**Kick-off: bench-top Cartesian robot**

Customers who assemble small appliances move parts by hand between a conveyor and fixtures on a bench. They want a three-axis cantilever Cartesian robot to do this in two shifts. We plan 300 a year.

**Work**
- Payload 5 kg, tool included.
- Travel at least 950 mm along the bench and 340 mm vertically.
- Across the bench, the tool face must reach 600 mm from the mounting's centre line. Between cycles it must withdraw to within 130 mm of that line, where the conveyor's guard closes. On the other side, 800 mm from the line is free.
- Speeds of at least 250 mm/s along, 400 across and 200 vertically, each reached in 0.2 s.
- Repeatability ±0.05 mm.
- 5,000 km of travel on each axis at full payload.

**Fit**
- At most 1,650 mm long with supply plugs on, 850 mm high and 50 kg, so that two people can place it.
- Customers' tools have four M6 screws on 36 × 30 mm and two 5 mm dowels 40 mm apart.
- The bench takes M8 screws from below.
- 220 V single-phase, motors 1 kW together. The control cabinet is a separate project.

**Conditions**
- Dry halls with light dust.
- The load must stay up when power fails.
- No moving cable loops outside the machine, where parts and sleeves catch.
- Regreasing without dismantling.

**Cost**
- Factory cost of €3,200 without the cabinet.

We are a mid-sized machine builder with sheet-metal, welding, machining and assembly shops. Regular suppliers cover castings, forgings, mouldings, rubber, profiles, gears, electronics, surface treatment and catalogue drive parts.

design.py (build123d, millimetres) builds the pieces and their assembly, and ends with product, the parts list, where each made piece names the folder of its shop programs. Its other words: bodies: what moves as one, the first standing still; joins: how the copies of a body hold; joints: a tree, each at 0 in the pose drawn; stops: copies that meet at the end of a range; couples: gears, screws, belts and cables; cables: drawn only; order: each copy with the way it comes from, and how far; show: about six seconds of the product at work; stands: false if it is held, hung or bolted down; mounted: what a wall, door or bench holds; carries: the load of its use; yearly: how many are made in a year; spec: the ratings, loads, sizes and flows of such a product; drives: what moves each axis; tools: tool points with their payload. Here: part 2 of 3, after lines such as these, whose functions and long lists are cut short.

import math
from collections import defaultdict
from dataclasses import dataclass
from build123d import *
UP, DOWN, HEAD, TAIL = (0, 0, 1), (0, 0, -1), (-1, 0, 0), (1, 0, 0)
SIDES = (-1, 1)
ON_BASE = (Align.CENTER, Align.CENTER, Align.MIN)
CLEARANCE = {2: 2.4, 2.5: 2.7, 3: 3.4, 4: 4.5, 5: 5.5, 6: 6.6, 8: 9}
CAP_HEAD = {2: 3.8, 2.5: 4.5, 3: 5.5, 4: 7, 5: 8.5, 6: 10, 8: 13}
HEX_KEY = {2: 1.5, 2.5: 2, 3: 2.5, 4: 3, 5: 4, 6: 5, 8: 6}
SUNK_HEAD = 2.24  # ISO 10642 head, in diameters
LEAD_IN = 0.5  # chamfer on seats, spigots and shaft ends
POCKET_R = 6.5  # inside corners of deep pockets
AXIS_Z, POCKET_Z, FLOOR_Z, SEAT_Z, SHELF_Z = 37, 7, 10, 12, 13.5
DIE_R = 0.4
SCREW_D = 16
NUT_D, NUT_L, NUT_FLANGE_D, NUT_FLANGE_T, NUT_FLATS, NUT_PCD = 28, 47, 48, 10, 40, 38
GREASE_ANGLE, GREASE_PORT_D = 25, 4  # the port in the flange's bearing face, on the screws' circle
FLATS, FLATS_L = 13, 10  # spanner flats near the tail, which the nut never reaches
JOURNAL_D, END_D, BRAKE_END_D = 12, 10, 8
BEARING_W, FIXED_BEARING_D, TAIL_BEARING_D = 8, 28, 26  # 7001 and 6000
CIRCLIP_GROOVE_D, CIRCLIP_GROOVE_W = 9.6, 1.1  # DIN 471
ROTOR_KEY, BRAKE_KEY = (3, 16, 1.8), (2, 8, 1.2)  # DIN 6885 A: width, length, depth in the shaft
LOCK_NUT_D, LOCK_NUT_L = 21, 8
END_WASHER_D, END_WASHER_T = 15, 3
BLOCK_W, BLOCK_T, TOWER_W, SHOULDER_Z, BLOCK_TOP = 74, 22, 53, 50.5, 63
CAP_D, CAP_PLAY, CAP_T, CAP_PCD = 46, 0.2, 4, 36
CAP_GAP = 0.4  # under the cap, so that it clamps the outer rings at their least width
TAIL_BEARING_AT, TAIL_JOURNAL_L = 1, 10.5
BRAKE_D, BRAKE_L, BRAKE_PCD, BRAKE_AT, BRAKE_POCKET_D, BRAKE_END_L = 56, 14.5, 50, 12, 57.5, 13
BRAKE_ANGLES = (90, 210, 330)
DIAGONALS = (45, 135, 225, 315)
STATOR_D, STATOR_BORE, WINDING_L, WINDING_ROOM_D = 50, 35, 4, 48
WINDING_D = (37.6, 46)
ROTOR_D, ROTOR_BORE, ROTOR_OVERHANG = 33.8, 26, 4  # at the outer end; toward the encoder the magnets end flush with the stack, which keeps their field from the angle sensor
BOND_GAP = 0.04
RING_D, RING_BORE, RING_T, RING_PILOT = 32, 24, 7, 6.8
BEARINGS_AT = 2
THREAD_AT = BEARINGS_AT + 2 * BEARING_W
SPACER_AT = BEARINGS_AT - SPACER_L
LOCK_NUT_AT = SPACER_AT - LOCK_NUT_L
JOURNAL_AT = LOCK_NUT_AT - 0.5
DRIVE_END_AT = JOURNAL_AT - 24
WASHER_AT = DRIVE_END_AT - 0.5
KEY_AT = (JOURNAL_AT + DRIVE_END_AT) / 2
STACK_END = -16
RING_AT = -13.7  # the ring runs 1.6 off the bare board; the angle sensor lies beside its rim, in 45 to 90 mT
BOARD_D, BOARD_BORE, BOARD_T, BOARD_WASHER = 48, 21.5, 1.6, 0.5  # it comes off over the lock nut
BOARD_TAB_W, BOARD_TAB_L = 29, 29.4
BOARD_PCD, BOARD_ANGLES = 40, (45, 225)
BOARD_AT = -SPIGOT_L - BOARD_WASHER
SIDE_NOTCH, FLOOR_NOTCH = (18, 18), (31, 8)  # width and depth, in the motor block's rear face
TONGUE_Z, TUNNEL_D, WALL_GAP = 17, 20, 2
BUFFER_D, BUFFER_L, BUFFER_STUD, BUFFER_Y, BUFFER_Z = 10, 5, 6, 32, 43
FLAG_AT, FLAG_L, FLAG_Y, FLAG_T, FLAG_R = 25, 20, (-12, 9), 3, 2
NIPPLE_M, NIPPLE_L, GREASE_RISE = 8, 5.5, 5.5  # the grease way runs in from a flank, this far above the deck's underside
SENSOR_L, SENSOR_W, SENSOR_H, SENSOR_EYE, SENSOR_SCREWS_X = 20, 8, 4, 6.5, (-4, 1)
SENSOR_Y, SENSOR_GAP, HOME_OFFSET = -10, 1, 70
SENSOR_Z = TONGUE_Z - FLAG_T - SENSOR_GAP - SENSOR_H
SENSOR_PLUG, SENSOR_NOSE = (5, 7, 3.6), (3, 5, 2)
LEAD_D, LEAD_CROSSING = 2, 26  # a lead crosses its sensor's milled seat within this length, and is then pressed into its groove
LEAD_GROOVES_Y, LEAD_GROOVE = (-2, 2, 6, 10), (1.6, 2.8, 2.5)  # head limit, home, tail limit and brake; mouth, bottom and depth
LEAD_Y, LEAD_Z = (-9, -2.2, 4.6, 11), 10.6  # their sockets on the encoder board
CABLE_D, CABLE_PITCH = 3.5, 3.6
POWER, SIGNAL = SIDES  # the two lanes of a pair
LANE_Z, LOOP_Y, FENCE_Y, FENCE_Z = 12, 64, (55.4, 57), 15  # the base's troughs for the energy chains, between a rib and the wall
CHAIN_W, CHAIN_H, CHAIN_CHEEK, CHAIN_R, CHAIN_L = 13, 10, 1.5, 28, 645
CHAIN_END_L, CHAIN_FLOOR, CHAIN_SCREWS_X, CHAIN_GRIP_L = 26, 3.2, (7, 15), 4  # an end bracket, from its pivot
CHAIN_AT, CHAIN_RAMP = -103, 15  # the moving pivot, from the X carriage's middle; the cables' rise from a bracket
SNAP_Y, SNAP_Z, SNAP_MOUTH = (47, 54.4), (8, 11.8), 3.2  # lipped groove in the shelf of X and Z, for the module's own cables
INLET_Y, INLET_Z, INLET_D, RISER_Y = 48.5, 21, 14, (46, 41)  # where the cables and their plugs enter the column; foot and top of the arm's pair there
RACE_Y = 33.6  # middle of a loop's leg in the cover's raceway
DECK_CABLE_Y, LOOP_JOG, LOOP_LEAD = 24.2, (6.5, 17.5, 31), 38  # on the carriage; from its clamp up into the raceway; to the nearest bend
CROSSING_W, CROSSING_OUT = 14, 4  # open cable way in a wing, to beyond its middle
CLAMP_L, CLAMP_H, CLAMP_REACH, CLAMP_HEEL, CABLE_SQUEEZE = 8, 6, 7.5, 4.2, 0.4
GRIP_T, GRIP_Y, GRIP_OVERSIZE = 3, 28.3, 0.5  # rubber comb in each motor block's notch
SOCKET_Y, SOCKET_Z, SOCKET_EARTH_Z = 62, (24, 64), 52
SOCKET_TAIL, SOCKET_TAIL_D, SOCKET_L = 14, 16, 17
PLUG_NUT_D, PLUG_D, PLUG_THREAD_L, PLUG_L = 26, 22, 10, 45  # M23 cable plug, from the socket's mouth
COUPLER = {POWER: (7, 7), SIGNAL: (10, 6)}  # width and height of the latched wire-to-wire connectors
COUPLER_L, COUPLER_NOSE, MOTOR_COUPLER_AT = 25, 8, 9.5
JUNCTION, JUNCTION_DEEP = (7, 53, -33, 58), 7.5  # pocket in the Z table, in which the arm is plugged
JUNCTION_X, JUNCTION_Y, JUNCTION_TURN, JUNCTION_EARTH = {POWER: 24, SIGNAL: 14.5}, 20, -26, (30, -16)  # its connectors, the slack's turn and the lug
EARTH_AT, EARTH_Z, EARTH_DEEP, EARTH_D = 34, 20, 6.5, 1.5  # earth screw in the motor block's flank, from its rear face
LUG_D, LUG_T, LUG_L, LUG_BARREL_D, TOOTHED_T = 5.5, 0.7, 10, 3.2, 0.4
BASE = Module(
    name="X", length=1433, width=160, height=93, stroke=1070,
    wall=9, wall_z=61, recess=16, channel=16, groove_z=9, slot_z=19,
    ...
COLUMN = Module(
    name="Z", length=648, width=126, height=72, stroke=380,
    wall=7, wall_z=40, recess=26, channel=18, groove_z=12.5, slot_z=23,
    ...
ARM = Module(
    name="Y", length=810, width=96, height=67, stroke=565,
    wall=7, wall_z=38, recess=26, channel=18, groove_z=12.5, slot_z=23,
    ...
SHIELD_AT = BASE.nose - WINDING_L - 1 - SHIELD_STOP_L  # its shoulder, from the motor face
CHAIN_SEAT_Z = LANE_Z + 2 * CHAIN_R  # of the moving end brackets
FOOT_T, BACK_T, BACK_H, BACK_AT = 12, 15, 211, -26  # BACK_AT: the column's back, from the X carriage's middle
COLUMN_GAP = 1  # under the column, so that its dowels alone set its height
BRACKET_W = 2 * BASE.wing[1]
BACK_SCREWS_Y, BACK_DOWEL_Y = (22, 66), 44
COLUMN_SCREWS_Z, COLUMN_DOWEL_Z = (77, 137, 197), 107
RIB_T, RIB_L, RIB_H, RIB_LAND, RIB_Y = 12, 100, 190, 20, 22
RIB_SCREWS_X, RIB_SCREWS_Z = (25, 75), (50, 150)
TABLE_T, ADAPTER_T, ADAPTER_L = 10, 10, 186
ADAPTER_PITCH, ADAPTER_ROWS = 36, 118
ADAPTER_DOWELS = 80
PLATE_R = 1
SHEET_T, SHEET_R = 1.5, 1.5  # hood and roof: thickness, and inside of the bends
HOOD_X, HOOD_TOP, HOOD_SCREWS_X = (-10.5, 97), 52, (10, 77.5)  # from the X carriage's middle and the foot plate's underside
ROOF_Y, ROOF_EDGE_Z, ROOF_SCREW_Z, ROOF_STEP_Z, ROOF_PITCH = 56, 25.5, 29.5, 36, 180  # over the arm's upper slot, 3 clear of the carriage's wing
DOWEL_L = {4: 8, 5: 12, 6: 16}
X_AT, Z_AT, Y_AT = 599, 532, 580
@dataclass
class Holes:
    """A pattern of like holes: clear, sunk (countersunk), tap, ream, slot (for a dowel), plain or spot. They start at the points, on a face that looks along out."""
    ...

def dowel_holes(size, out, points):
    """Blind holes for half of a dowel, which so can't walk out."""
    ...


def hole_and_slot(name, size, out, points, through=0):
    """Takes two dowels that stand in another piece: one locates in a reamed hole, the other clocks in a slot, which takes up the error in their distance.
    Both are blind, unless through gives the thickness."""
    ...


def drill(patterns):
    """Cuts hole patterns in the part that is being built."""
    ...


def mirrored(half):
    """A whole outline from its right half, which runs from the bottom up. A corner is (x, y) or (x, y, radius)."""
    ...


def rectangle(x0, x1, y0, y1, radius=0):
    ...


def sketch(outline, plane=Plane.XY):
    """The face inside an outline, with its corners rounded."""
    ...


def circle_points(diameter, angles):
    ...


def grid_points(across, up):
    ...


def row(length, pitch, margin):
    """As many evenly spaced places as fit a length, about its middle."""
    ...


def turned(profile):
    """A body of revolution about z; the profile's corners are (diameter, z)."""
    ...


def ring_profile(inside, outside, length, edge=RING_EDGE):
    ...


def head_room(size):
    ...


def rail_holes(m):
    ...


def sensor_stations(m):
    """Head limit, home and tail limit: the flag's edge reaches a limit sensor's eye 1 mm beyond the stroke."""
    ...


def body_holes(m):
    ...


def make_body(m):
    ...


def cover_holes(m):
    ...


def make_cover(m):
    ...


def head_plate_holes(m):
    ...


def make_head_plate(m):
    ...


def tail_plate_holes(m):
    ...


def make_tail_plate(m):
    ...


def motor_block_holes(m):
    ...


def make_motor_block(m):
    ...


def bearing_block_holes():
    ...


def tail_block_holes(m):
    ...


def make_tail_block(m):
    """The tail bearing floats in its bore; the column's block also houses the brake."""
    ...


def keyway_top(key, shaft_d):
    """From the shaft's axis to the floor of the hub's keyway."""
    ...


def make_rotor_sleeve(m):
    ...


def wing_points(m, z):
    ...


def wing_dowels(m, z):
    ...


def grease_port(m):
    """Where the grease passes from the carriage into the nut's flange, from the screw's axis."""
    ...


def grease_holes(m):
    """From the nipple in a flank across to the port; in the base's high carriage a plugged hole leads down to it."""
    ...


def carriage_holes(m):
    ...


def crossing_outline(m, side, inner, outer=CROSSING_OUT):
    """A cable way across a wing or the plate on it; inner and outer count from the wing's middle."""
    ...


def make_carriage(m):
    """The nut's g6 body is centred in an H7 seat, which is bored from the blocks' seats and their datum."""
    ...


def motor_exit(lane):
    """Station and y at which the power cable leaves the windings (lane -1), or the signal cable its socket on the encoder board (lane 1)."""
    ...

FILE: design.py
def cable_grip_outline():
    """A comb with a tight slot for each cable."""
    front, edge, slot = -SIDE_NOTCH[1] - GRIP_OVERSIZE, SIDE_NOTCH[0] / 2 + GRIP_OVERSIZE, (CABLE_D - CABLE_SQUEEZE) / 2
    outline = [(front, edge), (front, -edge), (GRIP_OVERSIZE, -edge), (GRIP_OVERSIZE, edge)]
    for x, _ in (motor_exit(1), motor_exit(-1)):
        outline += [(x + slot, edge), (x + slot, -CABLE_D / 2, 1), (x - slot, -CABLE_D / 2, 1), (x - slot, edge)]
    return outline


def make_cable_grip():
    with BuildPart() as grip:
        extrude(sketch(cable_grip_outline()), GRIP_T, dir=UP)
    return grip.part


def board_holes():
    """Seen from the parts side, which faces the motor."""
    return [(-x, y) for x, y in circle_points(BOARD_PCD, BOARD_ANGLES)]


def make_encoder_board():
    with BuildPart() as board:
        with BuildSketch():
            Circle(BOARD_D / 2)
            Rectangle(BOARD_TAB_W, BOARD_TAB_L, align=(Align.CENTER, Align.MAX))
            Circle(BOARD_BORE / 2, mode=Mode.SUBTRACT)
            with Locations(*board_holes()):
                Circle(CLEARANCE[2.5] / 2, mode=Mode.SUBTRACT)
        extrude(amount=BOARD_T)
    return board.part


# ---------------------------------------------------------------- column bracket, Z table, arm adapter

def make_plate(outline, thick, holes, pockets=()):
    """Pockets are (outline, depth)."""
    with BuildPart() as plate:
        extrude(sketch(outline), thick, dir=UP)
        for pocket, depth in pockets:
            extrude(sketch(pocket, Plane.XY.offset(thick)), depth, dir=DOWN, mode=Mode.SUBTRACT)
        drill(holes)
    return plate.part


def plate_outline(length, width):
    return rectangle(-length / 2, length / 2, -width / 2, width / 2, PLATE_R)


def wing_plate_holes(m, thick):
    """The holes by which a plate sits on a carriage's wings."""
    return {"wings": Holes("clear", m.wing_screw, UP, wing_points(m, thick), thick, head_room(m.wing_screw)),
            **hole_and_slot("wing", m.wing_screw, UP, wing_dowels(m, thick), through=thick)}


def foot_plate_holes():
    back = BACK_AT + BACK_T / 2
    return {**wing_plate_holes(BASE, FOOT_T),
            **hole_and_slot("back plate", 6, UP, [(back, s * BACK_DOWEL_Y, FOOT_T) for s in SIDES]),
            "back plate": Holes("clear", 8, DOWN, [(back, s * y, 0) for s in SIDES for y in BACK_SCREWS_Y], FOOT_T, head_room(8)),
            "ribs": Holes("clear", 6, DOWN, [(BACK_AT + BACK_T + x, s * RIB_Y, 0) for s in SIDES for x in RIB_SCREWS_X], FOOT_T, head_room(6)),
            **hood_holes("tap", BRACKET_W / 2, 6)}


def foot_plate_pockets():
    """A notch in each edge takes the cables in from the side, with their plug on."""
    return [(crossing_outline(BASE, s, CROSSING_OUT + 1, CROSSING_W), FOOT_T) for s in SIDES]


def make_foot_plate():
    return make_plate(plate_outline(BASE.carriage_l, BRACKET_W), FOOT_T, foot_plate_holes(), foot_plate_pockets())


def hood_holes(kind, y, depth):
    """In the foot plate's edges, and through the hood's flanks."""
    return {f"hood {s}": Holes(kind, 3, (0, s, 0), [(x, s * y, FOOT_T / 2) for x in HOOD_SCREWS_X], depth) for s in SIDES}


def cable_hood_holes():
    return hood_holes("clear", BRACKET_W / 2 + SHEET_T, SHEET_T)


def make_cable_hood():
    """Bent from one sheet and drawn in the foot plate's frame: flanks down over its edges, a rear wall, and a top slotted for the ribs."""
    (front, rear), inner, under, bend = HOOD_X, BRACKET_W / 2, HOOD_TOP - SHEET_T, SHEET_R + SHEET_T
    flanks = mirrored([(inner, under, SHEET_R), (inner, 0), (inner + SHEET_T, 0), (inner + SHEET_T, HOOD_TOP, bend)])
    wall = [(rear - 2 * bend, under), (rear - SHEET_T, under, SHEET_R), (rear - SHEET_T, FOOT_T + 0.5), (rear, FOOT_T + 0.5), (rear, HOOD_TOP, bend), (rear - 2 * bend, HOOD_TOP)]
    with BuildPart() as hood:
        extrude(sketch(flanks, Plane.YZ.offset(front)), rear - bend - front, dir=TAIL)
        extrude(sketch(wall, Plane.XZ), inner - bend, both=True)
        for s in SIDES:
            slot = rectangle(front - 10, BACK_AT + BACK_T + RIB_L - 6, s * RIB_Y - (RIB_T + 1) / 2, s * RIB_Y + (RIB_T + 1) / 2, PLATE_R)
            extrude(sketch(slot), 2 * HOOD_TOP, dir=UP, mode=Mode.SUBTRACT)
        drill(cable_hood_holes())
    return hood.part


def back_plate_outline():
    """Drawn lying: x runs up from the foot plate, and the column bears on the top face."""
    return rectangle(0, BACK_H, -BRACKET_W / 2, BRACKET_W / 2, PLATE_R)


def back_plate_holes():
    return {"column": Holes("clear", 6, UP, [(COLUMN_GAP + z, s * COLUMN.rail_y, BACK_T) for s in SIDES for z in COLUMN_SCREWS_Z], BACK_T),
            "column dowels": dowel_holes(6, UP, [(COLUMN_GAP + COLUMN_DOWEL_Z, s * COLUMN.rail_y, BACK_T) for s in SIDES]),
            "ribs": Holes("clear", 6, UP, [(z, s * RIB_Y, BACK_T) for s in SIDES for z in RIB_SCREWS_Z], BACK_T, head_room(6)),
            "sockets": Holes("tap", 20, DOWN, [(COLUMN_GAP + INLET_Z, s * INLET_Y, 0) for s in SIDES], BACK_T, through=True),
            "foot": Holes("tap", 8, HEAD, [(0, s * y, BACK_T / 2) for s in SIDES for y in BACK_SCREWS_Y], 19),
            "foot dowels": Holes("ream", 6, HEAD, [(0, s * BACK_DOWEL_Y, BACK_T / 2) for s in SIDES], DOWEL_L[6] / 2 + 1, pointed=True)}


def make_back_plate():
    return make_plate(back_plate_outline(), BACK_T, back_plate_holes())


def rib_outline():
    """Drawn lying: x runs back along the foot plate, y up the back plate."""
    return [(x, y, PLATE_R) for x, y in ((0, 0), (RIB_L, 0), (RIB_L, RIB_LAND), (RIB_LAND, RIB_H), (0, RIB_H))]


def rib_holes():
    return {"foot": Holes("tap", 6, (0, -1, 0), [(x, 0, RIB_T / 2) for x in RIB_SCREWS_X], 13),
            "back plate": Holes("tap", 6, HEAD, [(0, z, RIB_T / 2) for z in RIB_SCREWS_Z], 13)}


def make_rib():
    return make_plate(rib_outline(), RIB_T, rib_holes())


def adapter_points():
    """Two rows of four screws, above and below the arm: (along the arm, up)."""
    return [(k * ADAPTER_PITCH, s * ADAPTER_ROWS / 2) for s in SIDES for k in (-1.5, -0.5, 0.5, 1.5)]


def z_table_holes():
    return {**wing_plate_holes(COLUMN, TABLE_T),
            "adapter": Holes("tap", 5, UP, [(up, along, TABLE_T) for along, up in adapter_points()], TABLE_T, through=True),
            "adapter dowels": dowel_holes(5, UP, [(0, s * ADAPTER_DOWELS / 2, TABLE_T) for s in SIDES])}


def z_table_pockets():
    return [(rectangle(*JUNCTION, POCKET_R), JUNCTION_DEEP), (crossing_outline(COLUMN, 1, CROSSING_W - 2), TABLE_T)]


def make_z_table():
    return make_plate(plate_outline(COLUMN.carriage_l, 2 * COLUMN.wing[1]), TABLE_T, z_table_holes(), z_table_pockets())


def arm_adapter_holes():
    return {**wing_plate_holes(ARM, ADAPTER_T),
            **hole_and_slot("table", 5, UP, [(s * ADAPTER_DOWELS / 2, 0, ADAPTER_T) for s in SIDES]),
            "table": Holes("clear", 5, DOWN, [(along, up, 0) for along, up in adapter_points()], ADAPTER_T, head_room(5)),
            "earth": Holes("tap", 3, UP, [(-JUNCTION_EARTH[1], -JUNCTION_EARTH[0], ADAPTER_T)], EARTH_DEEP)}


def arm_adapter_pockets():
    """The window passes the arm's two plugs, one after the other."""
    return [(crossing_outline(ARM, -1, CROSSING_OUT + 2), ADAPTER_T)]


def make_arm_adapter():
    return make_plate(plate_outline(ADAPTER_L, COLUMN.carriage_l), ADAPTER_T, arm_adapter_holes(), arm_adapter_pockets())


def slot_roof_points(y):
    return [(ARM.head_t + ARM.body_l / 2 + x, y, ROOF_SCREW_Z) for x in row(ARM.body_l, ROOF_PITCH, 30)]


def slot_roof_holes():
    return {"body": Holes("clear", 3, (0, 1, 0), slot_roof_points(ARM.width / 2 + SHEET_T), SHEET_T)}


def slot_roof_outline():
    """A foot on the arm's upper flank, a step out past the carriage's wing, and the roof as far as the cover's edge."""
    flank, top, bend = ARM.width / 2, ARM.cover_z[1], SHEET_R + SHEET_T
    return [(flank, ROOF_EDGE_Z), (flank + SHEET_T, ROOF_EDGE_Z), (flank + SHEET_T, ROOF_STEP_Z - SHEET_T, SHEET_R), (ROOF_Y + SHEET_T, ROOF_STEP_Z - SHEET_T, bend),
            (ROOF_Y + SHEET_T, top), (ROOF_Y, top), (ROOF_Y, ROOF_STEP_Z, SHEET_R), (flank, ROOF_STEP_Z, bend)]


def make_slot_roof():
    with BuildPart() as roof:
        extrude(sketch(slot_roof_outline(), Plane.YZ.offset(ARM.head_t)), ARM.body_l, dir=TAIL)
        drill(slot_roof_holes())
    return roof.part


# ---------------------------------------------------------------- the modules' pieces in their three sizes

def make_x_body():
    return make_body(BASE)


def make_x_cover():
    return make_cover(BASE)


def make_x_head_plate():
    return make_head_plate(BASE)


def make_x_tail_plate():
    return make_tail_plate(BASE)


def make_x_motor_block():
    return make_motor_block(BASE)


def make_x_tail_block():
    return make_tail_block(BASE)


def make_x_carriage():
    return make_carriage(BASE)


def make_z_body():
    return make_body(COLUMN)


def make_z_cover():
    return make_cover(COLUMN)


def make_z_head_plate():
    return make_head_plate(COLUMN)


def make_z_tail_plate():
    return make_tail_plate(COLUMN)


def make_z_motor_block():
    return make_motor_block(COLUMN)


def make_z_tail_block():
    return make_tail_block(COLUMN)


def make_z_carriage():
    return make_carriage(COLUMN)


def make_y_body():
    return make_body(ARM)


def make_y_cover():
    return make_cover(ARM)


def make_y_head_plate():
    return make_head_plate(ARM)


def make_y_tail_plate():
    return make_tail_plate(ARM)


def make_y_motor_block():
    return make_motor_block(ARM)


def make_y_tail_block():
    return make_tail_block(ARM)


def make_y_carriage():
    return make_carriage(ARM)


def make_x_rotor_sleeve():
    return make_rotor_sleeve(BASE)


def make_z_rotor_sleeve():
    return make_rotor_sleeve(COLUMN)


def make_y_rotor_sleeve():
    return make_rotor_sleeve(ARM)


# ---------------------------------------------------------------- bought parts, to their catalogue sizes

def rail_outline(g, play=0):
    side, waist, top = g.size / 2 + play, 0.38 * g.size + play, g.rail_h + play
    return mirrored([(side, 0), (side, 0.45 * g.rail_h), (waist, 0.58 * g.rail_h), (waist, 0.68 * g.rail_h), (side, 0.8 * g.rail_h), (side, top - 0.5), (side - 0.5, top)])


def rail_counterbores(m):
    g = m.guide
    return Holes("clear", g.screw, UP, [(x, 0, g.rail_h) for x in rail_holes(m)], g.rail_h, g.rail_sink)


def make_rail(m):
    with BuildPart() as rail:
        extrude(sketch(rail_outline(m.guide), Plane.YZ), m.rail_l / 2, both=True)
        drill({"screws": rail_counterbores(m)})
    return rail.part


def make_guide_block(g):
    with BuildPart() as block:
        extrude(sketch(rectangle(-g.width / 2, g.width / 2, g.gap, g.height, 0.5), Plane.YZ), g.steel / 2, both=True)
        extrude(sketch(rectangle(0.5 - g.width / 2, g.width / 2 - 0.5, g.gap + 0.3, g.height - 0.7, 1), Plane.YZ), g.length / 2, both=True)  # ball returns and end seals
        extrude(sketch(rail_outline(g, 0.05), Plane.YZ), g.length, both=True, mode=Mode.SUBTRACT)
        with Locations(*[(x, y, g.height) for x, y in grid_points(*g.holes)]):
            Hole(g.screw / 2, g.thread_l)
    return block.part


def key_place(key, shaft_d, station):
    """A key on the floor of its keyway in a shaft along z."""
    return Plane((shaft_d / 2 - key[2], 0, station), x_dir=UP, z_dir=TAIL).location


def make_key(key):
    with BuildPart() as bar:
        with BuildSketch():
            SlotOverall(key[1], key[0])
        extrude(amount=key[0])
    return bar.part


def brake_key_station(m):
    return m.tail_at - m.block_at + BRAKE_AT + BRAKE_END_L / 2


def make_ball_screw(m):
    """Along z, with z = 0 at the bearing block's motor-side face."""
    tail = THREAD_AT + m.thread_l
    groove, end = tail + BEARING_W, tail + TAIL_JOURNAL_L
    profile = [(0, DRIVE_END_AT + 12), (4, DRIVE_END_AT + 12), (4, DRIVE_END_AT), (END_D - 1, DRIVE_END_AT), (END_D, DRIVE_END_AT + LEAD_IN), (END_D, JOURNAL_AT),
               (JOURNAL_D, JOURNAL_AT), (JOURNAL_D, THREAD_AT), (SCREW_D, THREAD_AT), (SCREW_D, tail - 1), (SCREW_D - 2, tail), (END_D, tail),
               (END_D, groove), (CIRCLIP_GROOVE_D, groove), (CIRCLIP_GROOVE_D, groove + CIRCLIP_GROOVE_W), (END_D, groove + CIRCLIP_GROOVE_W), (END_D, end - LEAD_IN), (END_D - 1, end)]
    if m is COLUMN:
        profile += [(BRAKE_END_D, end), (BRAKE_END_D, end + BRAKE_END_L - LEAD_IN), (BRAKE_END_D - 1, end + BRAKE_END_L)]
    with BuildPart() as screw:
        add(turned(profile + [(0, profile[-1][1])]))
        with Locations(*[(0, s * (FLATS + SCREW_D) / 2, tail - FLATS_L) for s in SIDES]):
            Box(SCREW_D, SCREW_D, FLATS_L, mode=Mode.SUBTRACT)
        add(key_place(ROTOR_KEY, END_D, KEY_AT) * make_key(ROTOR_KEY), mode=Mode.SUBTRACT)
        if m is COLUMN:
            add(key_place(BRAKE_KEY, BRAKE_END_D, brake_key_station(m)) * make_key(BRAKE_KEY), mode=Mode.SUBTRACT)
    return screw.part


def make_ball_nut(m):
    """The flange bears on z = 0; its flats face along y."""
    port = grease_port(m)
    with BuildPart() as nut:
        with BuildSketch():
            Circle(NUT_FLANGE_D / 2)
            Rectangle(NUT_FLANGE_D, NUT_FLATS, mode=Mode.INTERSECT)
            with Locations(*circle_points(NUT_PCD, (0, 180, *DIAGONALS))):
                Circle(CLEARANCE[5] / 2, mode=Mode.SUBTRACT)
        extrude(amount=-NUT_FLANGE_T)
        Cylinder(NUT_D / 2 - 0.01, NUT_L, align=ON_BASE)
        chamfer(nut.edges().sort_by(Axis.Z)[-1], 0.8)
        Hole(SCREW_D / 2 + 0.2)
        with Locations(port):
            Hole(GREASE_PORT_D / 2, 0.7 * NUT_FLANGE_T)
        with Locations(Plane((0, 0, -NUT_FLANGE_T / 2), z_dir=(*port, 0))):
            Cylinder(1, NUT_PCD / 2, align=ON_BASE, mode=Mode.SUBTRACT)
    return nut.part


def make_grease_nipple():
    with BuildPart() as nipple:
        with BuildSketch():
            RegularPolygon(4.5, 6, major_radius=False)
        extrude(amount=3)
        add(turned([(0, -NIPPLE_L), (NIPPLE_M, -NIPPLE_L), (NIPPLE_M, 0), (6, 0), (6, 3), (4.9, 4.4), (4.9, 5.8), (6.5, 6.8), (6.5, 7.9), (3.2, 10.5), (0, 10.5)]))
        with Locations((0, 0, -NIPPLE_L)):
            Cylinder(1.25, NIPPLE_L + 3, align=ON_BASE, mode=Mode.SUBTRACT)
    return nipple.part


def make_inner_ring(inside, outside):
    return turned([(inside, 0), (outside, 0), (outside, BEARING_W), (inside, BEARING_W)])


def make_outer_ring(over_inner, outside):
    return turned(ring_profile(over_inner + 0.2, outside, BEARING_W))


def make_lock_nut():
    with BuildPart() as nut:
        add(turned(ring_profile(JOURNAL_D, LOCK_NUT_D, LOCK_NUT_L, LEAD_IN)))
        Box(LOCK_NUT_D, 19, LOCK_NUT_L, align=ON_BASE, mode=Mode.INTERSECT)
        with Locations(Plane((0, 0, LOCK_NUT_L / 2), z_dir=TAIL)):
            Cylinder(1.5, LOCK_NUT_D, align=ON_BASE, mode=Mode.SUBTRACT)
    return nut.part


def make_circlip():
    with BuildPart() as clip:
        with BuildSketch():
            with Locations((0, 0.4)):
                Circle(6.2)
            with Locations((-2.7, -6), (2.7, -6)):
                Circle(1.6)
                Circle(0.75, mode=Mode.SUBTRACT)
            Circle(CIRCLIP_GROOVE_D / 2, mode=Mode.SUBTRACT)
            Rectangle(2.4, 10, align=(Align.CENTER, Align.MAX), mode=Mode.SUBTRACT)
        extrude(amount=1)
    return clip.part


def make_stator(m):
    """The stack's rear face lies on z = 0."""
    with BuildPart() as stator:
        with BuildSketch():
            Circle((STATOR_D - BOND_GAP) / 2)
            Circle(STATOR_BORE / 2, mode=Mode.SUBTRACT)
            with PolarLocations(STATOR_BORE / 2, 12):
                Rectangle(2.4, 1.2, mode=Mode.SUBTRACT)
        extrude(amount=-m.stack)
    return stator.part


def make_windings(m):
    with BuildPart() as windings:
        with Locations((0, 0, 0), (0, 0, -m.stack - WINDING_L)):
            add(turned(ring_profile(*WINDING_D, WINDING_L, 1)))
    return windings.part


def make_rotor(m):
    with BuildPart() as rotor:
        with BuildSketch():
            Circle(ROTOR_D / 2)
            Circle(ROTOR_BORE / 2, mode=Mode.SUBTRACT)
            with PolarLocations(ROTOR_D / 2, 10):
                Rectangle(4, 0.6, mode=Mode.SUBTRACT)
        extrude(amount=-m.stack - ROTOR_OVERHANG)
    return rotor.part


def make_magnet_ring():
    return turned(ring_profile(RING_BORE, RING_D, RING_T, 0.2))


def make_brake():
    """Friction flange, room for the disc, armature and coil."""
    with BuildPart() as brake:
        add(turned([(15, 0), (BRAKE_D, 0), (BRAKE_D, BRAKE_L), (15, BRAKE_L), (15, 5), (45, 5), (45, 2), (15, 2)]))
        with Locations(*circle_points(BRAKE_PCD, BRAKE_ANGLES)):
            Hole(CLEARANCE[3] / 2)
    return brake.part


def make_brake_disc():
    with BuildPart() as disc:
        add(turned([(BRAKE_END_D, 0.5), (14, 0.5), (14, 2.1), (44, 2.1), (44, 4.9), (14, 4.9), (14, 12), (BRAKE_END_D, 12)]))
        extrude(sketch(rectangle(0, keyway_top(BRAKE_KEY, BRAKE_END_D), -BRAKE_KEY[0] / 2, BRAKE_KEY[0] / 2)), BRAKE_L, dir=UP, mode=Mode.SUBTRACT)
    return disc.part


SENSOR_SCREW = Holes("clear", 2, UP, [(x, 0, SENSOR_H) for x in SENSOR_SCREWS_X], SENSOR_H, 2.2)


def keyed_outline(wide, high, middle_z):
    """A plug's nose, with one corner off so that it goes in one way only."""
    y, low, top = wide / 2, middle_z - high / 2, middle_z + high / 2
    return [(-y, low), (y, low), (y, top - high / 3), (y - high / 3, top), (-y, top)]


def make_sensor():
    deep, wide, high = SENSOR_NOSE
    with BuildPart() as sensor:
        extrude(sketch(plate_outline(SENSOR_L, SENSOR_W)), SENSOR_H, dir=UP)
        extrude(sketch(keyed_outline(wide, high, SENSOR_H / 2), Plane.YZ.offset(-SENSOR_L / 2)), deep, dir=TAIL, mode=Mode.SUBTRACT)
        drill({"screw": SENSOR_SCREW, "eye": Holes("plain", 4, UP, [(SENSOR_EYE, 0, SENSOR_H)], 0.1)})
    return sensor.part


def make_sensor_plug():
    deep, wide, high = SENSOR_NOSE
    with BuildPart() as plug:
        Box(*SENSOR_PLUG, align=(Align.MAX, Align.CENTER, Align.CENTER))
        extrude(sketch(keyed_outline(wide, high, 0), Plane.YZ), deep, dir=TAIL)
    return plug.part


def make_coupler_half(lane, plug):
    """The plug lies toward -x and the socket, which is the live side, toward +x."""
    wide, high = COUPLER[lane]
    with BuildPart() as half:
        extrude(sketch(rectangle(-wide / 2, wide / 2, 0, high, DIE_R), Plane.YZ), COUPLER_L / 2, dir=HEAD if plug else TAIL)
        extrude(sketch(keyed_outline(wide - 2, high - 2, high / 2), Plane.YZ), COUPLER_NOSE, dir=TAIL, mode=Mode.ADD if plug else Mode.SUBTRACT)
    return half.part


def make_chain_end():
    """A floor with two cheeks that carry the first link's pivot, and a bridge that grips the cables."""
    half, inner = CHAIN_W / 2, CHAIN_W / 2 - CHAIN_CHEEK
    with BuildPart() as bracket:
        side = [(-CHAIN_H / 2, 0, 4.5), (CHAIN_END_L, 0), (CHAIN_END_L, CHAIN_H, 2), (-CHAIN_H / 2, CHAIN_H, 4.5)]
        extrude(sketch(side, Plane.XZ), half, both=True)
        extrude(sketch(rectangle(-CHAIN_H, 2, -inner, inner)), CHAIN_H, dir=UP, mode=Mode.SUBTRACT)
        extrude(sketch(rectangle(0, CHAIN_END_L - CHAIN_GRIP_L, -inner, inner), Plane.XY.offset(CHAIN_FLOOR)), CHAIN_H, dir=UP, mode=Mode.SUBTRACT)
        extrude(sketch(rectangle(0, CHAIN_END_L, -inner, inner), Plane.XY.offset(CHAIN_FLOOR)), CABLE_D - CABLE_SQUEEZE, dir=UP, mode=Mode.SUBTRACT)
        drill({"screws": Holes("sunk", 3, UP, [(x, 0, CHAIN_FLOOR) for x in CHAIN_SCREWS_X], CHAIN_FLOOR)})
        with Locations(Plane((0, 0, CHAIN_H / 2), z_dir=(0, 1, 0))):
            Hole(1.5)
    return bracket.part


def make_buffer():
    return turned([(0, -BUFFER_STUD), (4, -BUFFER_STUD), (4, 0), (BUFFER_D, 0), (BUFFER_D, BUFFER_L - 1), (BUFFER_D - 2, BUFFER_L), (0, BUFFER_L)])


def make_earth_lug():
    with BuildPart() as lug:
        with BuildSketch():
            Circle(LUG_D / 2)
            Rectangle(LUG_L, LUG_BARREL_D - 0.4, align=(Align.MIN, Align.CENTER))
            Circle(1.6, mode=Mode.SUBTRACT)
        extrude(amount=LUG_T)
        with BuildSketch(Plane.YZ.offset(LUG_L)):
            with Locations((0, LUG_BARREL_D / 2 + 0.1)):
                Circle(LUG_BARREL_D / 2)
                Circle(EARTH_D / 2, mode=Mode.SUBTRACT)
        extrude(amount=-LUG_L / 2)
    return lug.part


def make_toothed_washer():
    with BuildPart() as washer:
        add(make_washer(3.2, 6, TOOTHED_T))
        with PolarLocations(3, 9):
            Box(1.4, 0.4, TOOTHED_T, align=ON_BASE, mode=Mode.SUBTRACT)
    return washer.part


def make_plug():
    """M23 cable plug: a fluted coupling nut, the shell and a gland for two cables. The socket's mouth bears on z = 0."""
    with BuildPart() as plug:
        add(turned([(0, 0), (23, 0), (23, -PLUG_THREAD_L), (PLUG_NUT_D, -PLUG_THREAD_L), (PLUG_NUT_D, 6), (PLUG_D, 8), (PLUG_D, PLUG_L - 12), (16, PLUG_L - 12), (16, PLUG_L), (0, PLUG_L)]))
        with PolarLocations(PLUG_NUT_D / 2, 12):
            Box(0.8, 2, 10, mode=Mode.SUBTRACT)
        with BuildSketch(Plane.XY.offset(PLUG_L - 10)):
            RegularPolygon(9.5, 6, major_radius=False)
        extrude(amount=7)
    return plug.part


def make_socket():
    """M23 shell with a key, four power and twelve signal contacts; the M20 x 1.5 thread lies below z = 0."""
    with BuildPart() as socket:
        add(turned([(0, -SOCKET_TAIL), (SOCKET_TAIL_D, -SOCKET_TAIL), (SOCKET_TAIL_D, -9), (20, -9), (20, 0), (23, 0), (23, SOCKET_L), (20, SOCKET_L), (20, 6), (0, 6)]))
        with BuildSketch():
            RegularPolygon(12.5, 6, major_radius=False)
        extrude(amount=4)
        with BuildSketch(Plane.XY.offset(6)):
            with PolarLocations(3, 4):
                Circle(1)
            with PolarLocations(7, 12):
                Circle(0.5)
            with Locations((0, 10)):
                Rectangle(2, 2)
        extrude(amount=8)
    return socket.part


def hex_socket(across_flats, top, deep):
    with BuildSketch(Plane.XY.offset(top)) as key:
        RegularPolygon(across_flats / 2, 6, major_radius=False)
    extrude(key.sketch, -deep, mode=Mode.SUBTRACT)


def shank_profile(size, length):
    return [(0, -length), (0.77 * size, -length), (size, 0.12 * size - length)]


def make_cap_screw(size, length):
    head = CAP_HEAD[size]
    with BuildPart() as screw:
        add(turned(shank_profile(size, length) + [(size, 0), (head, 0), (head, 0.9 * size), (0.9 * head, size), (0, size)]))
        hex_socket(HEX_KEY[size], size, 0.55 * size)
    return screw.part


def make_sunk_screw(size, length):
    head = SUNK_HEAD * size
    with BuildPart() as screw:
        add(turned(shank_profile(size, length) + [(size, (size - head) / 2), (head, 0), (0, 0)]))
        hex_socket(HEX_KEY[size] - 0.5, 0, 0.44 * size)
    return screw.part


def make_button_screw():
    with BuildPart() as screw:
        add(turned(shank_profile(3, 6) + [(3, 0), (5.7, 0), (5.7, 0.25), (5.2, 0.66), (2.6, 1.65), (0, 1.65)]))
        hex_socket(2, 1.65, 1)
    return screw.part


def make_set_screw(size, length):
    with BuildPart() as screw:
        add(turned(shank_profile(size, length) + [(size, 0), (0, 0)]))
        hex_socket(size / 2, 0, size / 2)
    return screw.part


def make_washer(inside, outside, thick):
    return turned([(inside, 0), (outside, 0), (outside, thick), (inside, thick)])


def make_dowel(size):
    return turned(ring_profile(0, size, DOWEL_L[size], size / 10))


# ---------------------------------------------------------------- where each copy goes, and in what order

FOOT_TOP = BASE.wing_z + FOOT_T
COLUMN_TOP = FOOT_TOP + COLUMN_GAP + COLUMN.length
BASE_FRAME = Plane((0, 0, 0), x_dir=(0, 1, 0), z_dir=UP).location
COLUMN_FRAME = Plane((0, X_AT + BACK_AT, COLUMN_TOP), x_dir=DOWN, z_dir=(0, -1, 0)).location
ARM_FRAME = Plane((Y_AT, X_AT + BACK_AT - COLUMN.wing_z - TABLE_T - ADAPTER_T - ARM.wing_z, COLUMN_TOP - Z_AT), x_dir=HEAD, z_dir=(0, 1, 0)).location

PLACES, BODIES, JOINS = defaultdict(list), defaultdict(list), []


def point(frame, *xyz):
    return [round(v, 3) for v in (frame * Pos(*xyz)).position]


def direction(frame, way):
    return [round(a - b, 3) for a, b in zip(point(frame, *way), point(frame, 0, 0, 0))]


def on_screw(x):
    """The place of a round piece on the ball screw's axis, its z toward the tail."""
    return Pos(x, 0, AXIS_Z) * Plane.YZ.location


def motor_lane(m, lane):
    """y and z at which one of a module's own cables runs toward its motor."""
    half = lane * CABLE_PITCH / 2
    return (RACE_Y - half, m.race_z) if m is ARM else (sum(SNAP_Y) / 2 + half, sum(SNAP_Z) / 2)


def motor_coupler(m):
    """The middle of its underside. It lies beside the signal cable: on the pocket's floor, or in the arm against the cover's roof."""
    (wide, high), (y, _) = COUPLER[POWER], motor_lane(m, POWER)
    aside = (wide - CABLE_D) / 2
    return (m.block_at + MOTOR_COUPLER_AT, *((y + aside, m.roof_z - high) if m is ARM else (y - aside, POCKET_Z)))


class Bench:
    """Collects the steps in which copies go together. Places and ways are given in the frame; copies join the body."""

    def __init__(self, name, frame, body):
        self.name, self.frame, self.body, self.steps = name, frame, body, []

    def copy(self, piece, place, body=None):
        PLACES[piece].append(self.frame * place)
        name = f"{piece}-{len(PLACES[piece])}"
        BODIES[body or self.body].append(name)
        return name

    def step(self, copies, way=None, travel=60):
        self.steps.append({"put": copies, **({"from": direction(self.frame, way), "travel": travel} if way else {})})
        return copies

    def put(self, piece, places, way=None, travel=60, body=None):
        return self.step([self.copy(piece, place, body) for place in places], way, travel)

    def screws(self, length, place, holes, lift=0, kind="Cap screw"):
        """A screw in each of the holes of the piece at that place; lift is the thickness that a screw clamps on a tapped hole."""
        return self.put(f"{kind} M{holes.size}x{length}", [place * seat for seat in holes.seats(lift)], direction(place, holes.out), length + 20)

    def dowels(self, place, holes, host):
        pins = self.put(f"Dowel {holes.size}", [place * seat for seat in holes.seats(-DOWEL_L[holes.size] / 2)], direction(place, holes.out), 30)
        JOINS.extend([pin, host, "press"] for pin in pins)  # m6 in H7 is a light drive fit, drawn at nominal size; the blind hole keeps the pin

    def clamps(self, place, holes):
        """A cable clamp on each hole, its hook away from the module's middle."""
        turns = [Plane(p, x_dir=(math.copysign(1, p[1] * holes.out[2]), 0, 0), z_dir=holes.out).location for p in holes.points]
        self.put("Cable clamp", [place * turn for turn in turns], holes.out, 80)
        self.screws(12, place, holes, CLAMP_H, "Sunk screw")

    def coupler(self, lane, place, host, way=UP):
        """A mated pair; the socket sticks to its host by its adhesive base."""
        kind = "Power" if lane == POWER else "Signal"
        socket, _ = self.step([self.copy(f"{kind} socket", place), self.copy(f"{kind} plug", place)], way, 70)
        JOINS.append([socket, host, "glue"])

    def chain_ends(self, place, holes):
        self.put("Chain end", [place * Pos(x - CHAIN_SCREWS_X[0], y, z) for x, y, z in holes.points[::2]], UP, 90)
        self.screws(8, place, holes, CHAIN_FLOOR, "Sunk screw")

    def earth(self, place, hole, lead_way):
        """A lug on a toothed washer, which bites through the anodising."""
        seat = place * Plane(hole.points[0], x_dir=lead_way, z_dir=hole.out).location
        self.put("Toothed washer", [seat], hole.out, 20)
        self.put("Earth lug", [seat * Pos(0, 0, TOOTHED_T)], hole.out, 20)
        self.screws(6, place, hole, TOOTHED_T + LUG_T, "Button screw")

    def fit(self, group, way, travel):
        self.steps.append({"group": group.name, "steps": group.steps})
        self.step([f"@{group.name}"], way, travel)


def build_bearing_unit(m, frame, fixed, spindle):
    bench, block = Bench(f"{m.name} bearing unit", frame, fixed), Pos(m.block_at, 0, 0)
    holes = bearing_block_holes()
    bench.put("Bearing block", [block])
    for k in range(2):
        place = on_screw(m.block_at + BEARINGS_AT + k * BEARING_W)
        bench.step([bench.copy("Fixed bearing outer ring", place), bench.copy("Fixed bearing inner ring", place, spindle)], TAIL, 30)
    bench.put("Bearing cap", [on_screw(m.block_at + THREAD_AT)], TAIL, 20)
    bench.screws(10, block, holes["cap"], CAP_GAP + CAP_T, "Sunk screw")
    bench.put("Board washer", [block * seat for seat in holes["board"].seats()], HEAD, 10)
    bench.put("Encoder board", [on_screw(m.block_at + BOARD_AT) * Rot(0, 180, 0)], HEAD, 20)
    bench.screws(6, block, holes["board"], BOARD_WASHER + BOARD_T)
    return bench


def build_motor(m, frame, fixed, spindle):
    """The rotor and the encoder's ring are bonded on their sleeve, the stator in the motor block."""
    rotor, stator = Bench(f"{m.name} rotor", frame, spindle), Bench(f"{m.name} stator", frame, fixed)
    stack, housing = on_screw(m.block_at + STACK_END), Pos(-m.proud, 0, 0)
    sleeve, = rotor.put(f"{m.name} rotor sleeve", [on_screw(m.block_at)])
    magnets, = rotor.put(f"Rotor {m.watts} W", [stack], HEAD, 70)
    ring, = rotor.put("Encoder ring", [on_screw(m.block_at + RING_AT)], TAIL, 10)
    block, = stator.put(f"{m.name} motor block", [housing])
    iron, _ = stator.step([stator.copy(f"Stator {m.watts} W", stack), stator.copy(f"Windings {m.watts} W", stack)], TAIL, 80)
    stator.put("Grub screw", [housing * seat for seat in motor_block_holes(m)["stack"].seats(-BOND_GAP / 2)], DOWN, 20)
    lid, place = ("End shield", on_screw(SHIELD_AT - m.proud) * Rot(0, 180, 0)) if m is BASE else ("Motor lid", on_screw(-m.proud))
    JOINS.append([*stator.put(lid, [place], HEAD, 40), block, "glue"])
    stator.earth(housing, motor_block_holes(m)["earth"], TAIL)
    JOINS.extend([[magnets, sleeve, "glue"], [ring, sleeve, "glue"], [iron, block, "glue"]])
    return rotor, stator

def build_carriage(m, frame, moving, at):
    bench, place, holes = Bench(f"{m.name} carriage unit", frame, moving), Pos(at, 0, 0), carriage_holes(m) | grease_holes(m)
    carriage, = bench.put(f"{m.name} carriage", [place])
    for end in (holes["head buffers"], holes["tail buffers"]):
        bench.put("Buffer", [place * seat for seat in end.seats()], end.out, 20)
    bench.put("Flag", [Pos(at + FLAG_AT, 0, TONGUE_Z - FLAG_T)], DOWN, 20)
    bench.screws(8, place, holes["flag"], FLAG_T, "Sunk screw")
    for name, piece in (("nipple", "Grease nipple"), ("plug", "Grub screw")):
        if name in holes:
            bench.put(piece, [place * seat for seat in holes[name].seats()], holes[name].out, 40)
    bench.dowels(place, holes["dowels"], carriage)
    return bench


def build_drive(m, frame, fixed, moving, at):
    """All that sits on the ball screw."""
    spindle, shaft = f"{m.name} spindle", on_screw(m.block_at)
    bench, nut = Bench(f"{m.name} drive", frame, spindle), on_screw(at + m.nut_x)
    bench.step([bench.copy(f"{m.name} ball screw", shaft), bench.copy(f"{m.name} ball nut", nut, moving)])

    bench.body = moving
    bench.fit(build_carriage(m, frame, moving, at), TAIL, m.length - at + m.carriage_l)
    bench.screws(20, Pos(at, 0, 0), carriage_holes(m)["nut"], NUT_FLANGE_T)

    bench.body = spindle
    rotor, stator = build_motor(m, frame, fixed, spindle)
    bench.fit(build_bearing_unit(m, frame, fixed, spindle), HEAD, 80)
    bench.put("Spacer", [shaft * Pos(0, 0, SPACER_AT)], HEAD)
    bench.put("Lock nut", [shaft * Pos(0, 0, LOCK_NUT_AT)], HEAD)
    bench.put("Set screw", [shaft * Plane((JOURNAL_D / 2 + 4, 0, LOCK_NUT_AT + LOCK_NUT_L / 2), z_dir=TAIL).location], (0, 1, 0), 40)
    bench.put("Rotor key", [shaft * key_place(ROTOR_KEY, END_D, KEY_AT)], (0, 1, 0), 20)
    bench.fit(rotor, HEAD, 50)
    bench.put("Rotor washer", [shaft * Pos(0, 0, WASHER_AT - END_WASHER_T)], HEAD)
    bench.put("Cap screw M4x12", [shaft * Pos(0, 0, WASHER_AT - END_WASHER_T) * Rot(0, 180, 0)], HEAD)
    bearing = on_screw(m.tail_at + TAIL_BEARING_AT)
    bench.step([bench.copy("Tail bearing outer ring", bearing, fixed), bench.copy("Tail bearing inner ring", bearing)], TAIL, 40)
    bench.put("Circlip", [bearing * Pos(0, 0, BEARING_W)], TAIL, 30)

    bench.body = fixed
    bench.fit(stator, HEAD, 90)
    bench.screws(25, Pos(m.block_at, 0, 0), bearing_block_holes()["motor block"])
    bench.put("Cable grip", [Pos(m.block_at, GRIP_Y, AXIS_Z) * Plane.XZ.location], (0, 1, 0), 40)  # squeezed between the notch's walls and the bearing block
    bench.put(f"{m.name} tail block", [Pos(m.tail_at, 0, 0)], TAIL)
    if m is COLUMN:
        brake = on_screw(m.tail_at + BRAKE_AT)
        bench.steps.insert(-1, {"put": [bench.copy("Brake key", shaft * key_place(BRAKE_KEY, BRAKE_END_D, brake_key_station(m)), spindle)], "from": direction(frame, (0, 1, 0)), "travel": 20})
        bench.step([bench.copy("Brake", brake), bench.copy("Brake disc", brake, spindle)], TAIL, 40)
        bench.screws(20, Pos(m.tail_at, 0, 0), tail_block_holes(m)["brake"], BRAKE_L)
    return bench


def build_socket_plate(place):
    """The shells are screwed in empty; the cables' crimped inserts clip into them from behind."""
    bench = Bench("socket plate", BASE_FRAME, "base")
    bench.put("X tail plate", [place])
    bench.put("Socket", [place * Pos(p) * Plane.YZ.location for p in tail_plate_holes(BASE)["sockets"].points], TAIL, 30)
    bench.earth(place, tail_plate_holes(BASE)["earth"], DOWN)
    return bench


def build_module(m, frame, fixed, moving, at):
    bench, g, here, holes = Bench(f"{m.name} module", frame, fixed), m.guide, Location(), body_holes(m)
    tail_plate = Pos(m.length - m.tail_t, 0, 0)
    body, = bench.put(f"{m.name} body", [here])
    bench.dowels(here, holes["thrust dowels"], body)
    if m is ARM:
        bench.dowels(here, holes["tail dowels"], body)
    bench.put(f"{m.name} rail", [Pos(m.middle, s * m.rail_y, SEAT_Z) for s in SIDES], UP, 80)
    bench.screws(g.rail_screw_l, here, holes["rails"], g.rail_h - g.rail_sink)
    for x in sensor_stations(m):
        place = Pos(x, SENSOR_Y, SENSOR_Z)
        bench.step([bench.copy("Sensor", place), bench.copy("Sensor plug", place * Pos(-SENSOR_L / 2, 0, SENSOR_H / 2))], UP, 80)
    bench.screws(5, here, holes["sensors"], SENSOR_H - SENSOR_SCREW.sink)
    if m is BASE:
        bench.chain_ends(here, holes["chain ends"])
    for x in m.blocks_x:
        bench.put(f"Guide block {g.size}", [Pos(at + x, s * m.rail_y, SEAT_Z) for s in SIDES], TAIL, m.length - at + m.carriage_l, moving)
    bench.fit(build_drive(m, frame, fixed, moving, at), UP, 100)

    bench.body = moving
    bench.screws(m.block_screw_l, Pos(at, 0, 0), carriage_holes(m)["guide blocks"])
    bench.clamps(Pos(at, 0, 0), carriage_holes(m)["cable clamps"])
    if m is BASE:
        bench.chain_ends(Pos(at, 0, 0), carriage_holes(m)["chain ends"])

    bench.body = fixed
    bench.screws(45, Pos(m.block_at, 0, 0), bearing_block_holes()["body"])
    bench.screws(45, Pos(m.tail_at, 0, 0), tail_block_holes(m)["body"])
    if m is not ARM:
        bench.coupler(POWER, Pos(motor_coupler(m)), body)
    if m is not BASE:  # the raceway slides over the cable loop
        bench.put(f"{m.name} cover", [here], HEAD if m is COLUMN else TAIL, m.length + 20)
    bench.put(f"{m.name} head plate", [here], HEAD)
    bench.screws(m.plate_screw[1], here, head_plate_holes(m)["body"])
    if m is BASE:
        bench.fit(build_socket_plate(tail_plate), TAIL, 60)
    else:
        bench.put(f"{m.name} tail plate", [tail_plate], TAIL)
    bench.screws(m.plate_screw[1], tail_plate, tail_plate_holes(m)["body"])
    if m is BASE:
        bench.put("Cover bracket", [Pos(m.head_t, 0, 0)], UP, 40)
        bench.screws(20, here, head_plate_holes(m)["cover bracket"])
        bench.put("X cover", [here], UP, 40)
    bench.screws(m.cover_screw[1], here, cover_holes(m)["ends"], kind="Sunk screw")
    if m is ARM:  # these go in through the upper slot
        bench.coupler(POWER, Pos(motor_coupler(m)), "Y cover-1", (0, 1, 0))
        keepers = [bench.copy("Cable keeper", Pos(x, y, m.roof_z) * Rot(0, 180, 0)) for x, y, _ in cover_holes(m)["keepers"].points]
        bench.steps.append({"put": keepers, "path": [direction(frame, (0, 0, -10)), direction(frame, (0, 50, 0))]})
        bench.screws(8, here, cover_holes(m)["keepers"], kind="Sunk screw")
    return bench


def build_bracket(foot):
    bench, holes = Bench("column bracket", BASE_FRAME, "column"), foot_plate_holes()
    back = Plane((X_AT + BACK_AT + BACK_T, 0, FOOT_TOP), x_dir=UP, z_dir=HEAD).location
    upright = Bench("dowelled back plate", BASE_FRAME, "column")
    upright.put("Back plate", [back])
    upright.dowels(back, back_plate_holes()["foot dowels"], "Back plate-1")
    upright.dowels(back, back_plate_holes()["column dowels"], "Back plate-1")
    bench.put("Foot plate", [foot])
    bench.fit(upright, UP, 60)
    bench.screws(20, foot, holes["back plate"])
    bench.put("Rib", [Pos(X_AT + BACK_AT + BACK_T, s * RIB_Y + RIB_T / 2, FOOT_TOP) * Plane.XZ.location for s in SIDES], TAIL, 130)
    bench.screws(16, foot, holes["ribs"])
    bench.screws(20, back, back_plate_holes()["ribs"])
    bench.put("Column socket", [back * seat for seat in back_plate_holes()["sockets"].seats()], TAIL, 130)
    return bench


def build_robot():
    foot, table, adapter = Pos(X_AT, 0, BASE.wing_z), Pos(Z_AT, 0, COLUMN.wing_z), Pos(Y_AT, 0, ARM.wing_z)
    bench = build_module(BASE, BASE_FRAME, "base", "column", X_AT)

    bench.body = "column"
    bench.fit(build_bracket(foot), UP, 60)
    bench.screws(16, foot, foot_plate_holes()["wings"])
    bench.frame = COLUMN_FRAME
    bench.fit(build_module(COLUMN, COLUMN_FRAME, "column", "saddle", Z_AT), UP, 120)
    bench.screws(25, Location(), body_holes(COLUMN)["back plate"], BACK_T)
    bench.put("Plug", body_holes(COLUMN)["cables"].seats(BACK_T + SOCKET_L), DOWN, 40)

    bench.body = "saddle"
    bench.put("Z table", [table], UP)
    bench.screws(12, table, z_table_holes()["wings"])
    bench.dowels(table, z_table_holes()["adapter dowels"], "Z table-1")
    for lane, x in JUNCTION_X.items():  # mated while the arm hangs a hand's width off the table
        bench.coupler(lane, table * Pos(x, JUNCTION_Y, TABLE_T - JUNCTION_DEEP) * Rot(0, 0, 90), "Z table-1")

    arm = build_module(ARM, ARM_FRAME, "arm", "saddle", Y_AT)
    arm.body = "saddle"
    arm.put("Arm adapter", [adapter], UP)
    arm.screws(12, adapter, arm_adapter_holes()["wings"])
    arm.earth(adapter, arm_adapter_holes()["earth"], HEAD)
    bench.frame = ARM_FRAME
    bench.fit(arm, DOWN, 60)
    bench.screws(12, adapter, arm_adapter_holes()["table"])

    bench.body = "arm"  # the roof hides the adapter's upper screws
    bench.put("Slot roof", [Location()], (0, 1, 0))
    bench.screws(6, Location(), slot_roof_holes()["body"], kind="Button screw")
    bench.frame, bench.body = BASE_FRAME, "column"
    bench.put("Cable hood", [foot], TAIL, 130)
    for holes in cable_hood_holes().values():
        bench.screws(6, foot, holes, kind="Button screw")
    return bench.steps


# ---------------------------------------------------------------- cables

def cable(diameter, finish, corners):
    """A cable along straight runs between corners (body, point) or (body, point, bend radius); plain corners bend at 3 diameters."""
    points = [Vector(corner[1]) for corner in corners]
    ways = [(b - a).normalized() for a, b in zip(points, points[1:])]
    through = [(corners[0][0], points[0], ways[0])]
    for (body, _, *radius), at, before, after in zip(corners[1:], points[1:], ways, ways[1:]):
        reach = (radius[0] if radius else 3 * diameter) * math.tan(math.radians(before.get_angle(after)) / 2)
        through += [(body, p, way) for p, way in ((at - before * reach, before), (at + after * reach, after))]
    through.append((corners[-1][0], points[-1], ways[-1]))
    kept = [b for a, b in zip([None, *through], through) if a is None or (b[1] - a[1]).length > 0.5]
    return {"d": diameter, "finish": finish, "through": [[body, [round(v, 2) for v in p], [round(v, 3) for v in way]] for body, p, way in kept]}


def run(body, frame, *points, radius=None):
    return [(body, point(frame, *p), *([radius] if radius else [])) for p in points]


def bend_station(m, at, limit, lead):
    """The middle of a rolling loop's bend: it lies lead from the carriage's clamp at one limit, and travels half as far as the carriage."""
    return (limit + at) / 2 + m.clamp_x + lead


def to_motor(m, frame, body, lane, corners):
    """Leads a run of corners on to the motor: the signal cable to its socket on the board, the power cable to its connector and on from there."""
    (y, z), (station, out) = motor_lane(m, lane), motor_exit(lane)
    x, middle = m.block_at + station, m.block_at + MOTOR_COUPLER_AT
    last = run(body, frame, (x, y, z), (x, max(y, RACE_Y), AXIS_Z), (x, out, AXIS_Z))
    if lane == SIGNAL:
        return [corners + last]
    return [corners + run(body, frame, (middle + COUPLER_L / 2, y, z)), run(body, frame, (middle - COUPLER_L / 2, y, z)) + last]


def deck_run(m, at, side, half):
    """From beside the carriage's clamp through the dip to the foot of the cable way in the wing."""
    way, y, z = math.copysign(1, m.crossing_x - m.clamp_x), side * (m.cable_y + half), m.deck_z + CABLE_D / 2
    x = at + m.crossing_x - way * half
    return [(at + m.clamp_x + way * (CLAMP_L / 2 + 1), y, z), (x, y, z - m.dip), (x, side * (m.wing_y + half), z - m.dip)]


def chain_run(y):
    """Along an energy chain, from its fixed pivot to its moving one."""
    fixed, moving, low, high = BASE.middle + CHAIN_AT, X_AT + CHAIN_AT, LANE_Z + CHAIN_H / 2, CHAIN_SEAT_Z + CHAIN_H / 2
    apex = (fixed + moving - CHAIN_L + math.pi * CHAIN_R) / 2 - CHAIN_R
    return (run("base", BASE_FRAME, (fixed, y, low)) + run("base", BASE_FRAME, (apex, y, low), (apex, y, high), radius=CHAIN_R)
            + run("column", BASE_FRAME, (moving, y, high)))


def base_run(side, lane):
    """From a socket along a trough, through its chain, over the deck and up the wing to the plug behind the column."""
    m, half = BASE, lane * CABLE_PITCH / 2
    pin, y, entry = side * (SOCKET_Y + half), side * (LOOP_Y + half), side * (INLET_Y - half)
    socket, fixed, moving = m.length - SOCKET_TAIL, m.middle + CHAIN_AT + CHAIN_END_L, X_AT + CHAIN_AT + CHAIN_END_L
    floor, inlet, plug = LANE_Z + CABLE_D / 2, FOOT_TOP + COLUMN_GAP + INLET_Z, X_AT + BACK_AT + BACK_T + SOCKET_L + PLUG_L
    deck, turn = deck_run(m, X_AT, side, half), plug + 5 * CABLE_D + half
    riser, wing, _ = deck[-1]
    return (run("base", BASE_FRAME, (socket, pin, SOCKET_Z[0]), (socket - 10, pin, SOCKET_Z[0]), (socket - 40, y, floor),
                (fixed + CHAIN_RAMP, y, floor), (fixed + CABLE_D, y, LANE_Z + CHAIN_H / 2))
            + chain_run(y)
            + run("column", BASE_FRAME, (moving + CABLE_D, y, CHAIN_SEAT_Z + CHAIN_H / 2), (moving + CHAIN_RAMP - CABLE_D, y, m.deck_z + CABLE_D / 2), *deck,
                  (riser, wing, inlet), (turn, wing, inlet), (turn, entry, inlet), (plug, entry, inlet)))


def x_cables(lane):
    (y, z), socket = motor_lane(BASE, lane), BASE.length - SOCKET_TAIL
    turn = socket - 3 * CABLE_PITCH
    return to_motor(BASE, BASE_FRAME, "base", lane, run("base", BASE_FRAME, (socket, y, SOCKET_Z[1]), (turn, y, SOCKET_Z[1]), (turn, y, z)))


def z_cables(lane):
    (y, z), inlet = motor_lane(COLUMN, lane), COLUMN.length - INLET_Z
    return to_motor(COLUMN, COLUMN_FRAME, "column", lane, run("column", COLUMN_FRAME, (inlet, y, SOCKET_TAIL - BACK_T), (inlet, y, z)))


def loop_lead(m, at, way, side, half):
    """From the carriage's clamp up, and outward into the raceway."""
    x, y, z = at + m.clamp_x, side * (m.cable_y + half), m.deck_z + CABLE_D / 2
    foot, crest, race = (x + way * step for step in LOOP_JOG)
    return [(x, y, z), (foot, y, z), (crest, y, m.race_z), (race, side * (RACE_Y + half), m.race_z)]


def junction_run(*points, lift=0):
    """Corners in the Z table's pocket, from the table's middle."""
    z = COLUMN.wing_z + TABLE_T - JUNCTION_DEEP + CABLE_D + lift
    return run("saddle", COLUMN_FRAME, *[(Z_AT + x, y, z) for x, y in points])


def column_run(lane):
    """The arm's feed: from its socket in the back plate round the column's loop to its connector in the Z table."""
    m, half = COLUMN, lane * CABLE_PITCH / 2
    y, inlet, (foot, top) = RACE_Y + half, m.length - INLET_Z, (-v - half for v in RISER_Y)
    apex, x, end = bend_station(m, Z_AT, m.limits[0], -LOOP_LEAD) - y, m.crossing_x - half, JUNCTION_Y + COUPLER_L / 2
    return (run("column", COLUMN_FRAME, (inlet, foot, SOCKET_TAIL - BACK_T), (inlet, foot, SHELF_Z), (inlet, top, m.race_z), (inlet - 30, -y, m.race_z))
            + run("column", COLUMN_FRAME, (apex, -y, m.race_z), (apex, y, m.race_z), radius=y)
            + run("saddle", COLUMN_FRAME, *loop_lead(m, Z_AT, -1, 1, half)[::-1], *deck_run(m, Z_AT, 1, half))
            + junction_run((x, m.wing_y + half), (x, end + 19), (JUNCTION_X[lane], end + 4), (JUNCTION_X[lane], end)))


def y_cables(lane):
    """From the connector in the Z table round a turn of slack, through the adapter and round the arm's loop."""
    m, half = ARM, lane * CABLE_PITCH / 2
    y, x, back, turn = RACE_Y - half, JUNCTION_X[lane], m.wing_y + half, JUNCTION_TURN - half
    apex = bend_station(m, Y_AT, m.limits[1], LOOP_LEAD) + y
    return to_motor(m, ARM_FRAME, "arm", lane,
                    junction_run((x, JUNCTION_Y - COUPLER_L / 2), (x, turn), (back, turn), (back, half - m.crossing_x))
                    + run("saddle", ARM_FRAME, *deck_run(m, Y_AT, -1, -half)[::-1], *loop_lead(m, Y_AT, 1, -1, -half))
                    + run("arm", ARM_FRAME, (apex, -y, m.race_z), (apex, y, m.race_z), radius=y))


def sensor_leads(m, frame, body):
    """From each sensor's plug, and from the brake, along a groove in the floor and through the bearing block's tunnel to the back of the encoder board."""
    seat, low = SENSOR_Z + LEAD_D / 2 + 0.2, FLOOR_Z - LEAD_GROOVE[2] + LEAD_D / 2
    plugs = [x - SENSOR_L / 2 - SENSOR_PLUG[0] for x in sensor_stations(m)]
    starts = [[(x, SENSOR_Y, seat), (x - 3, SENSOR_Y, seat), (x - LEAD_CROSSING + 9, y, seat), (x - LEAD_CROSSING + 3, y, low)] for x, y in zip(plugs, LEAD_GROOVES_Y)]
    if m is COLUMN:
        x, y = m.tail_at + BRAKE_AT + BRAKE_L / 2, LEAD_GROOVES_Y[3]
        starts.append([(x, y + 3, SEAT_Z), (x - 3, y + 3, FLOOR_Z), (m.tail_at, y, low)])
    mouth, socket = m.block_at + BLOCK_T + 3, m.block_at + BOARD_AT
    return [run(body, frame, *start, (mouth, groove, low), (socket + 8, y, LEAD_Z), (socket, y, LEAD_Z)) for start, groove, y in zip(starts, LEAD_GROOVES_Y, LEAD_Y)]


def motor_earth(m, frame, body):
    """From the earth contact of the motor's connector to the lug on the motor block."""
    (x, y, z), lug, flank = motor_coupler(m), m.block_at - EARTH_AT + LUG_L, m.motor[0] / 2 + TOOTHED_T + LUG_BARREL_D / 2
    pin, face = (y + 2.3, z + EARTH_D) if m is ARM else (y - 2.3, z + COUPLER[POWER][1] - EARTH_D), x - COUPLER_L / 2
    return run(body, frame, (face, *pin), (face - 4, *pin), (lug + 4, flank, EARTH_Z), (lug, flank, EARTH_Z))


def saddle_earth():
    """From the earth contact of the arm's power connector to the lug on the adapter."""
    pin, face, (x, y) = JUNCTION_X[POWER] + 2.3, JUNCTION_Y - COUPLER_L / 2, JUNCTION_EARTH
    return junction_run((pin, face), (pin, face - 3), (x, y + LUG_L + 3), (x, y + LUG_L), lift=2)
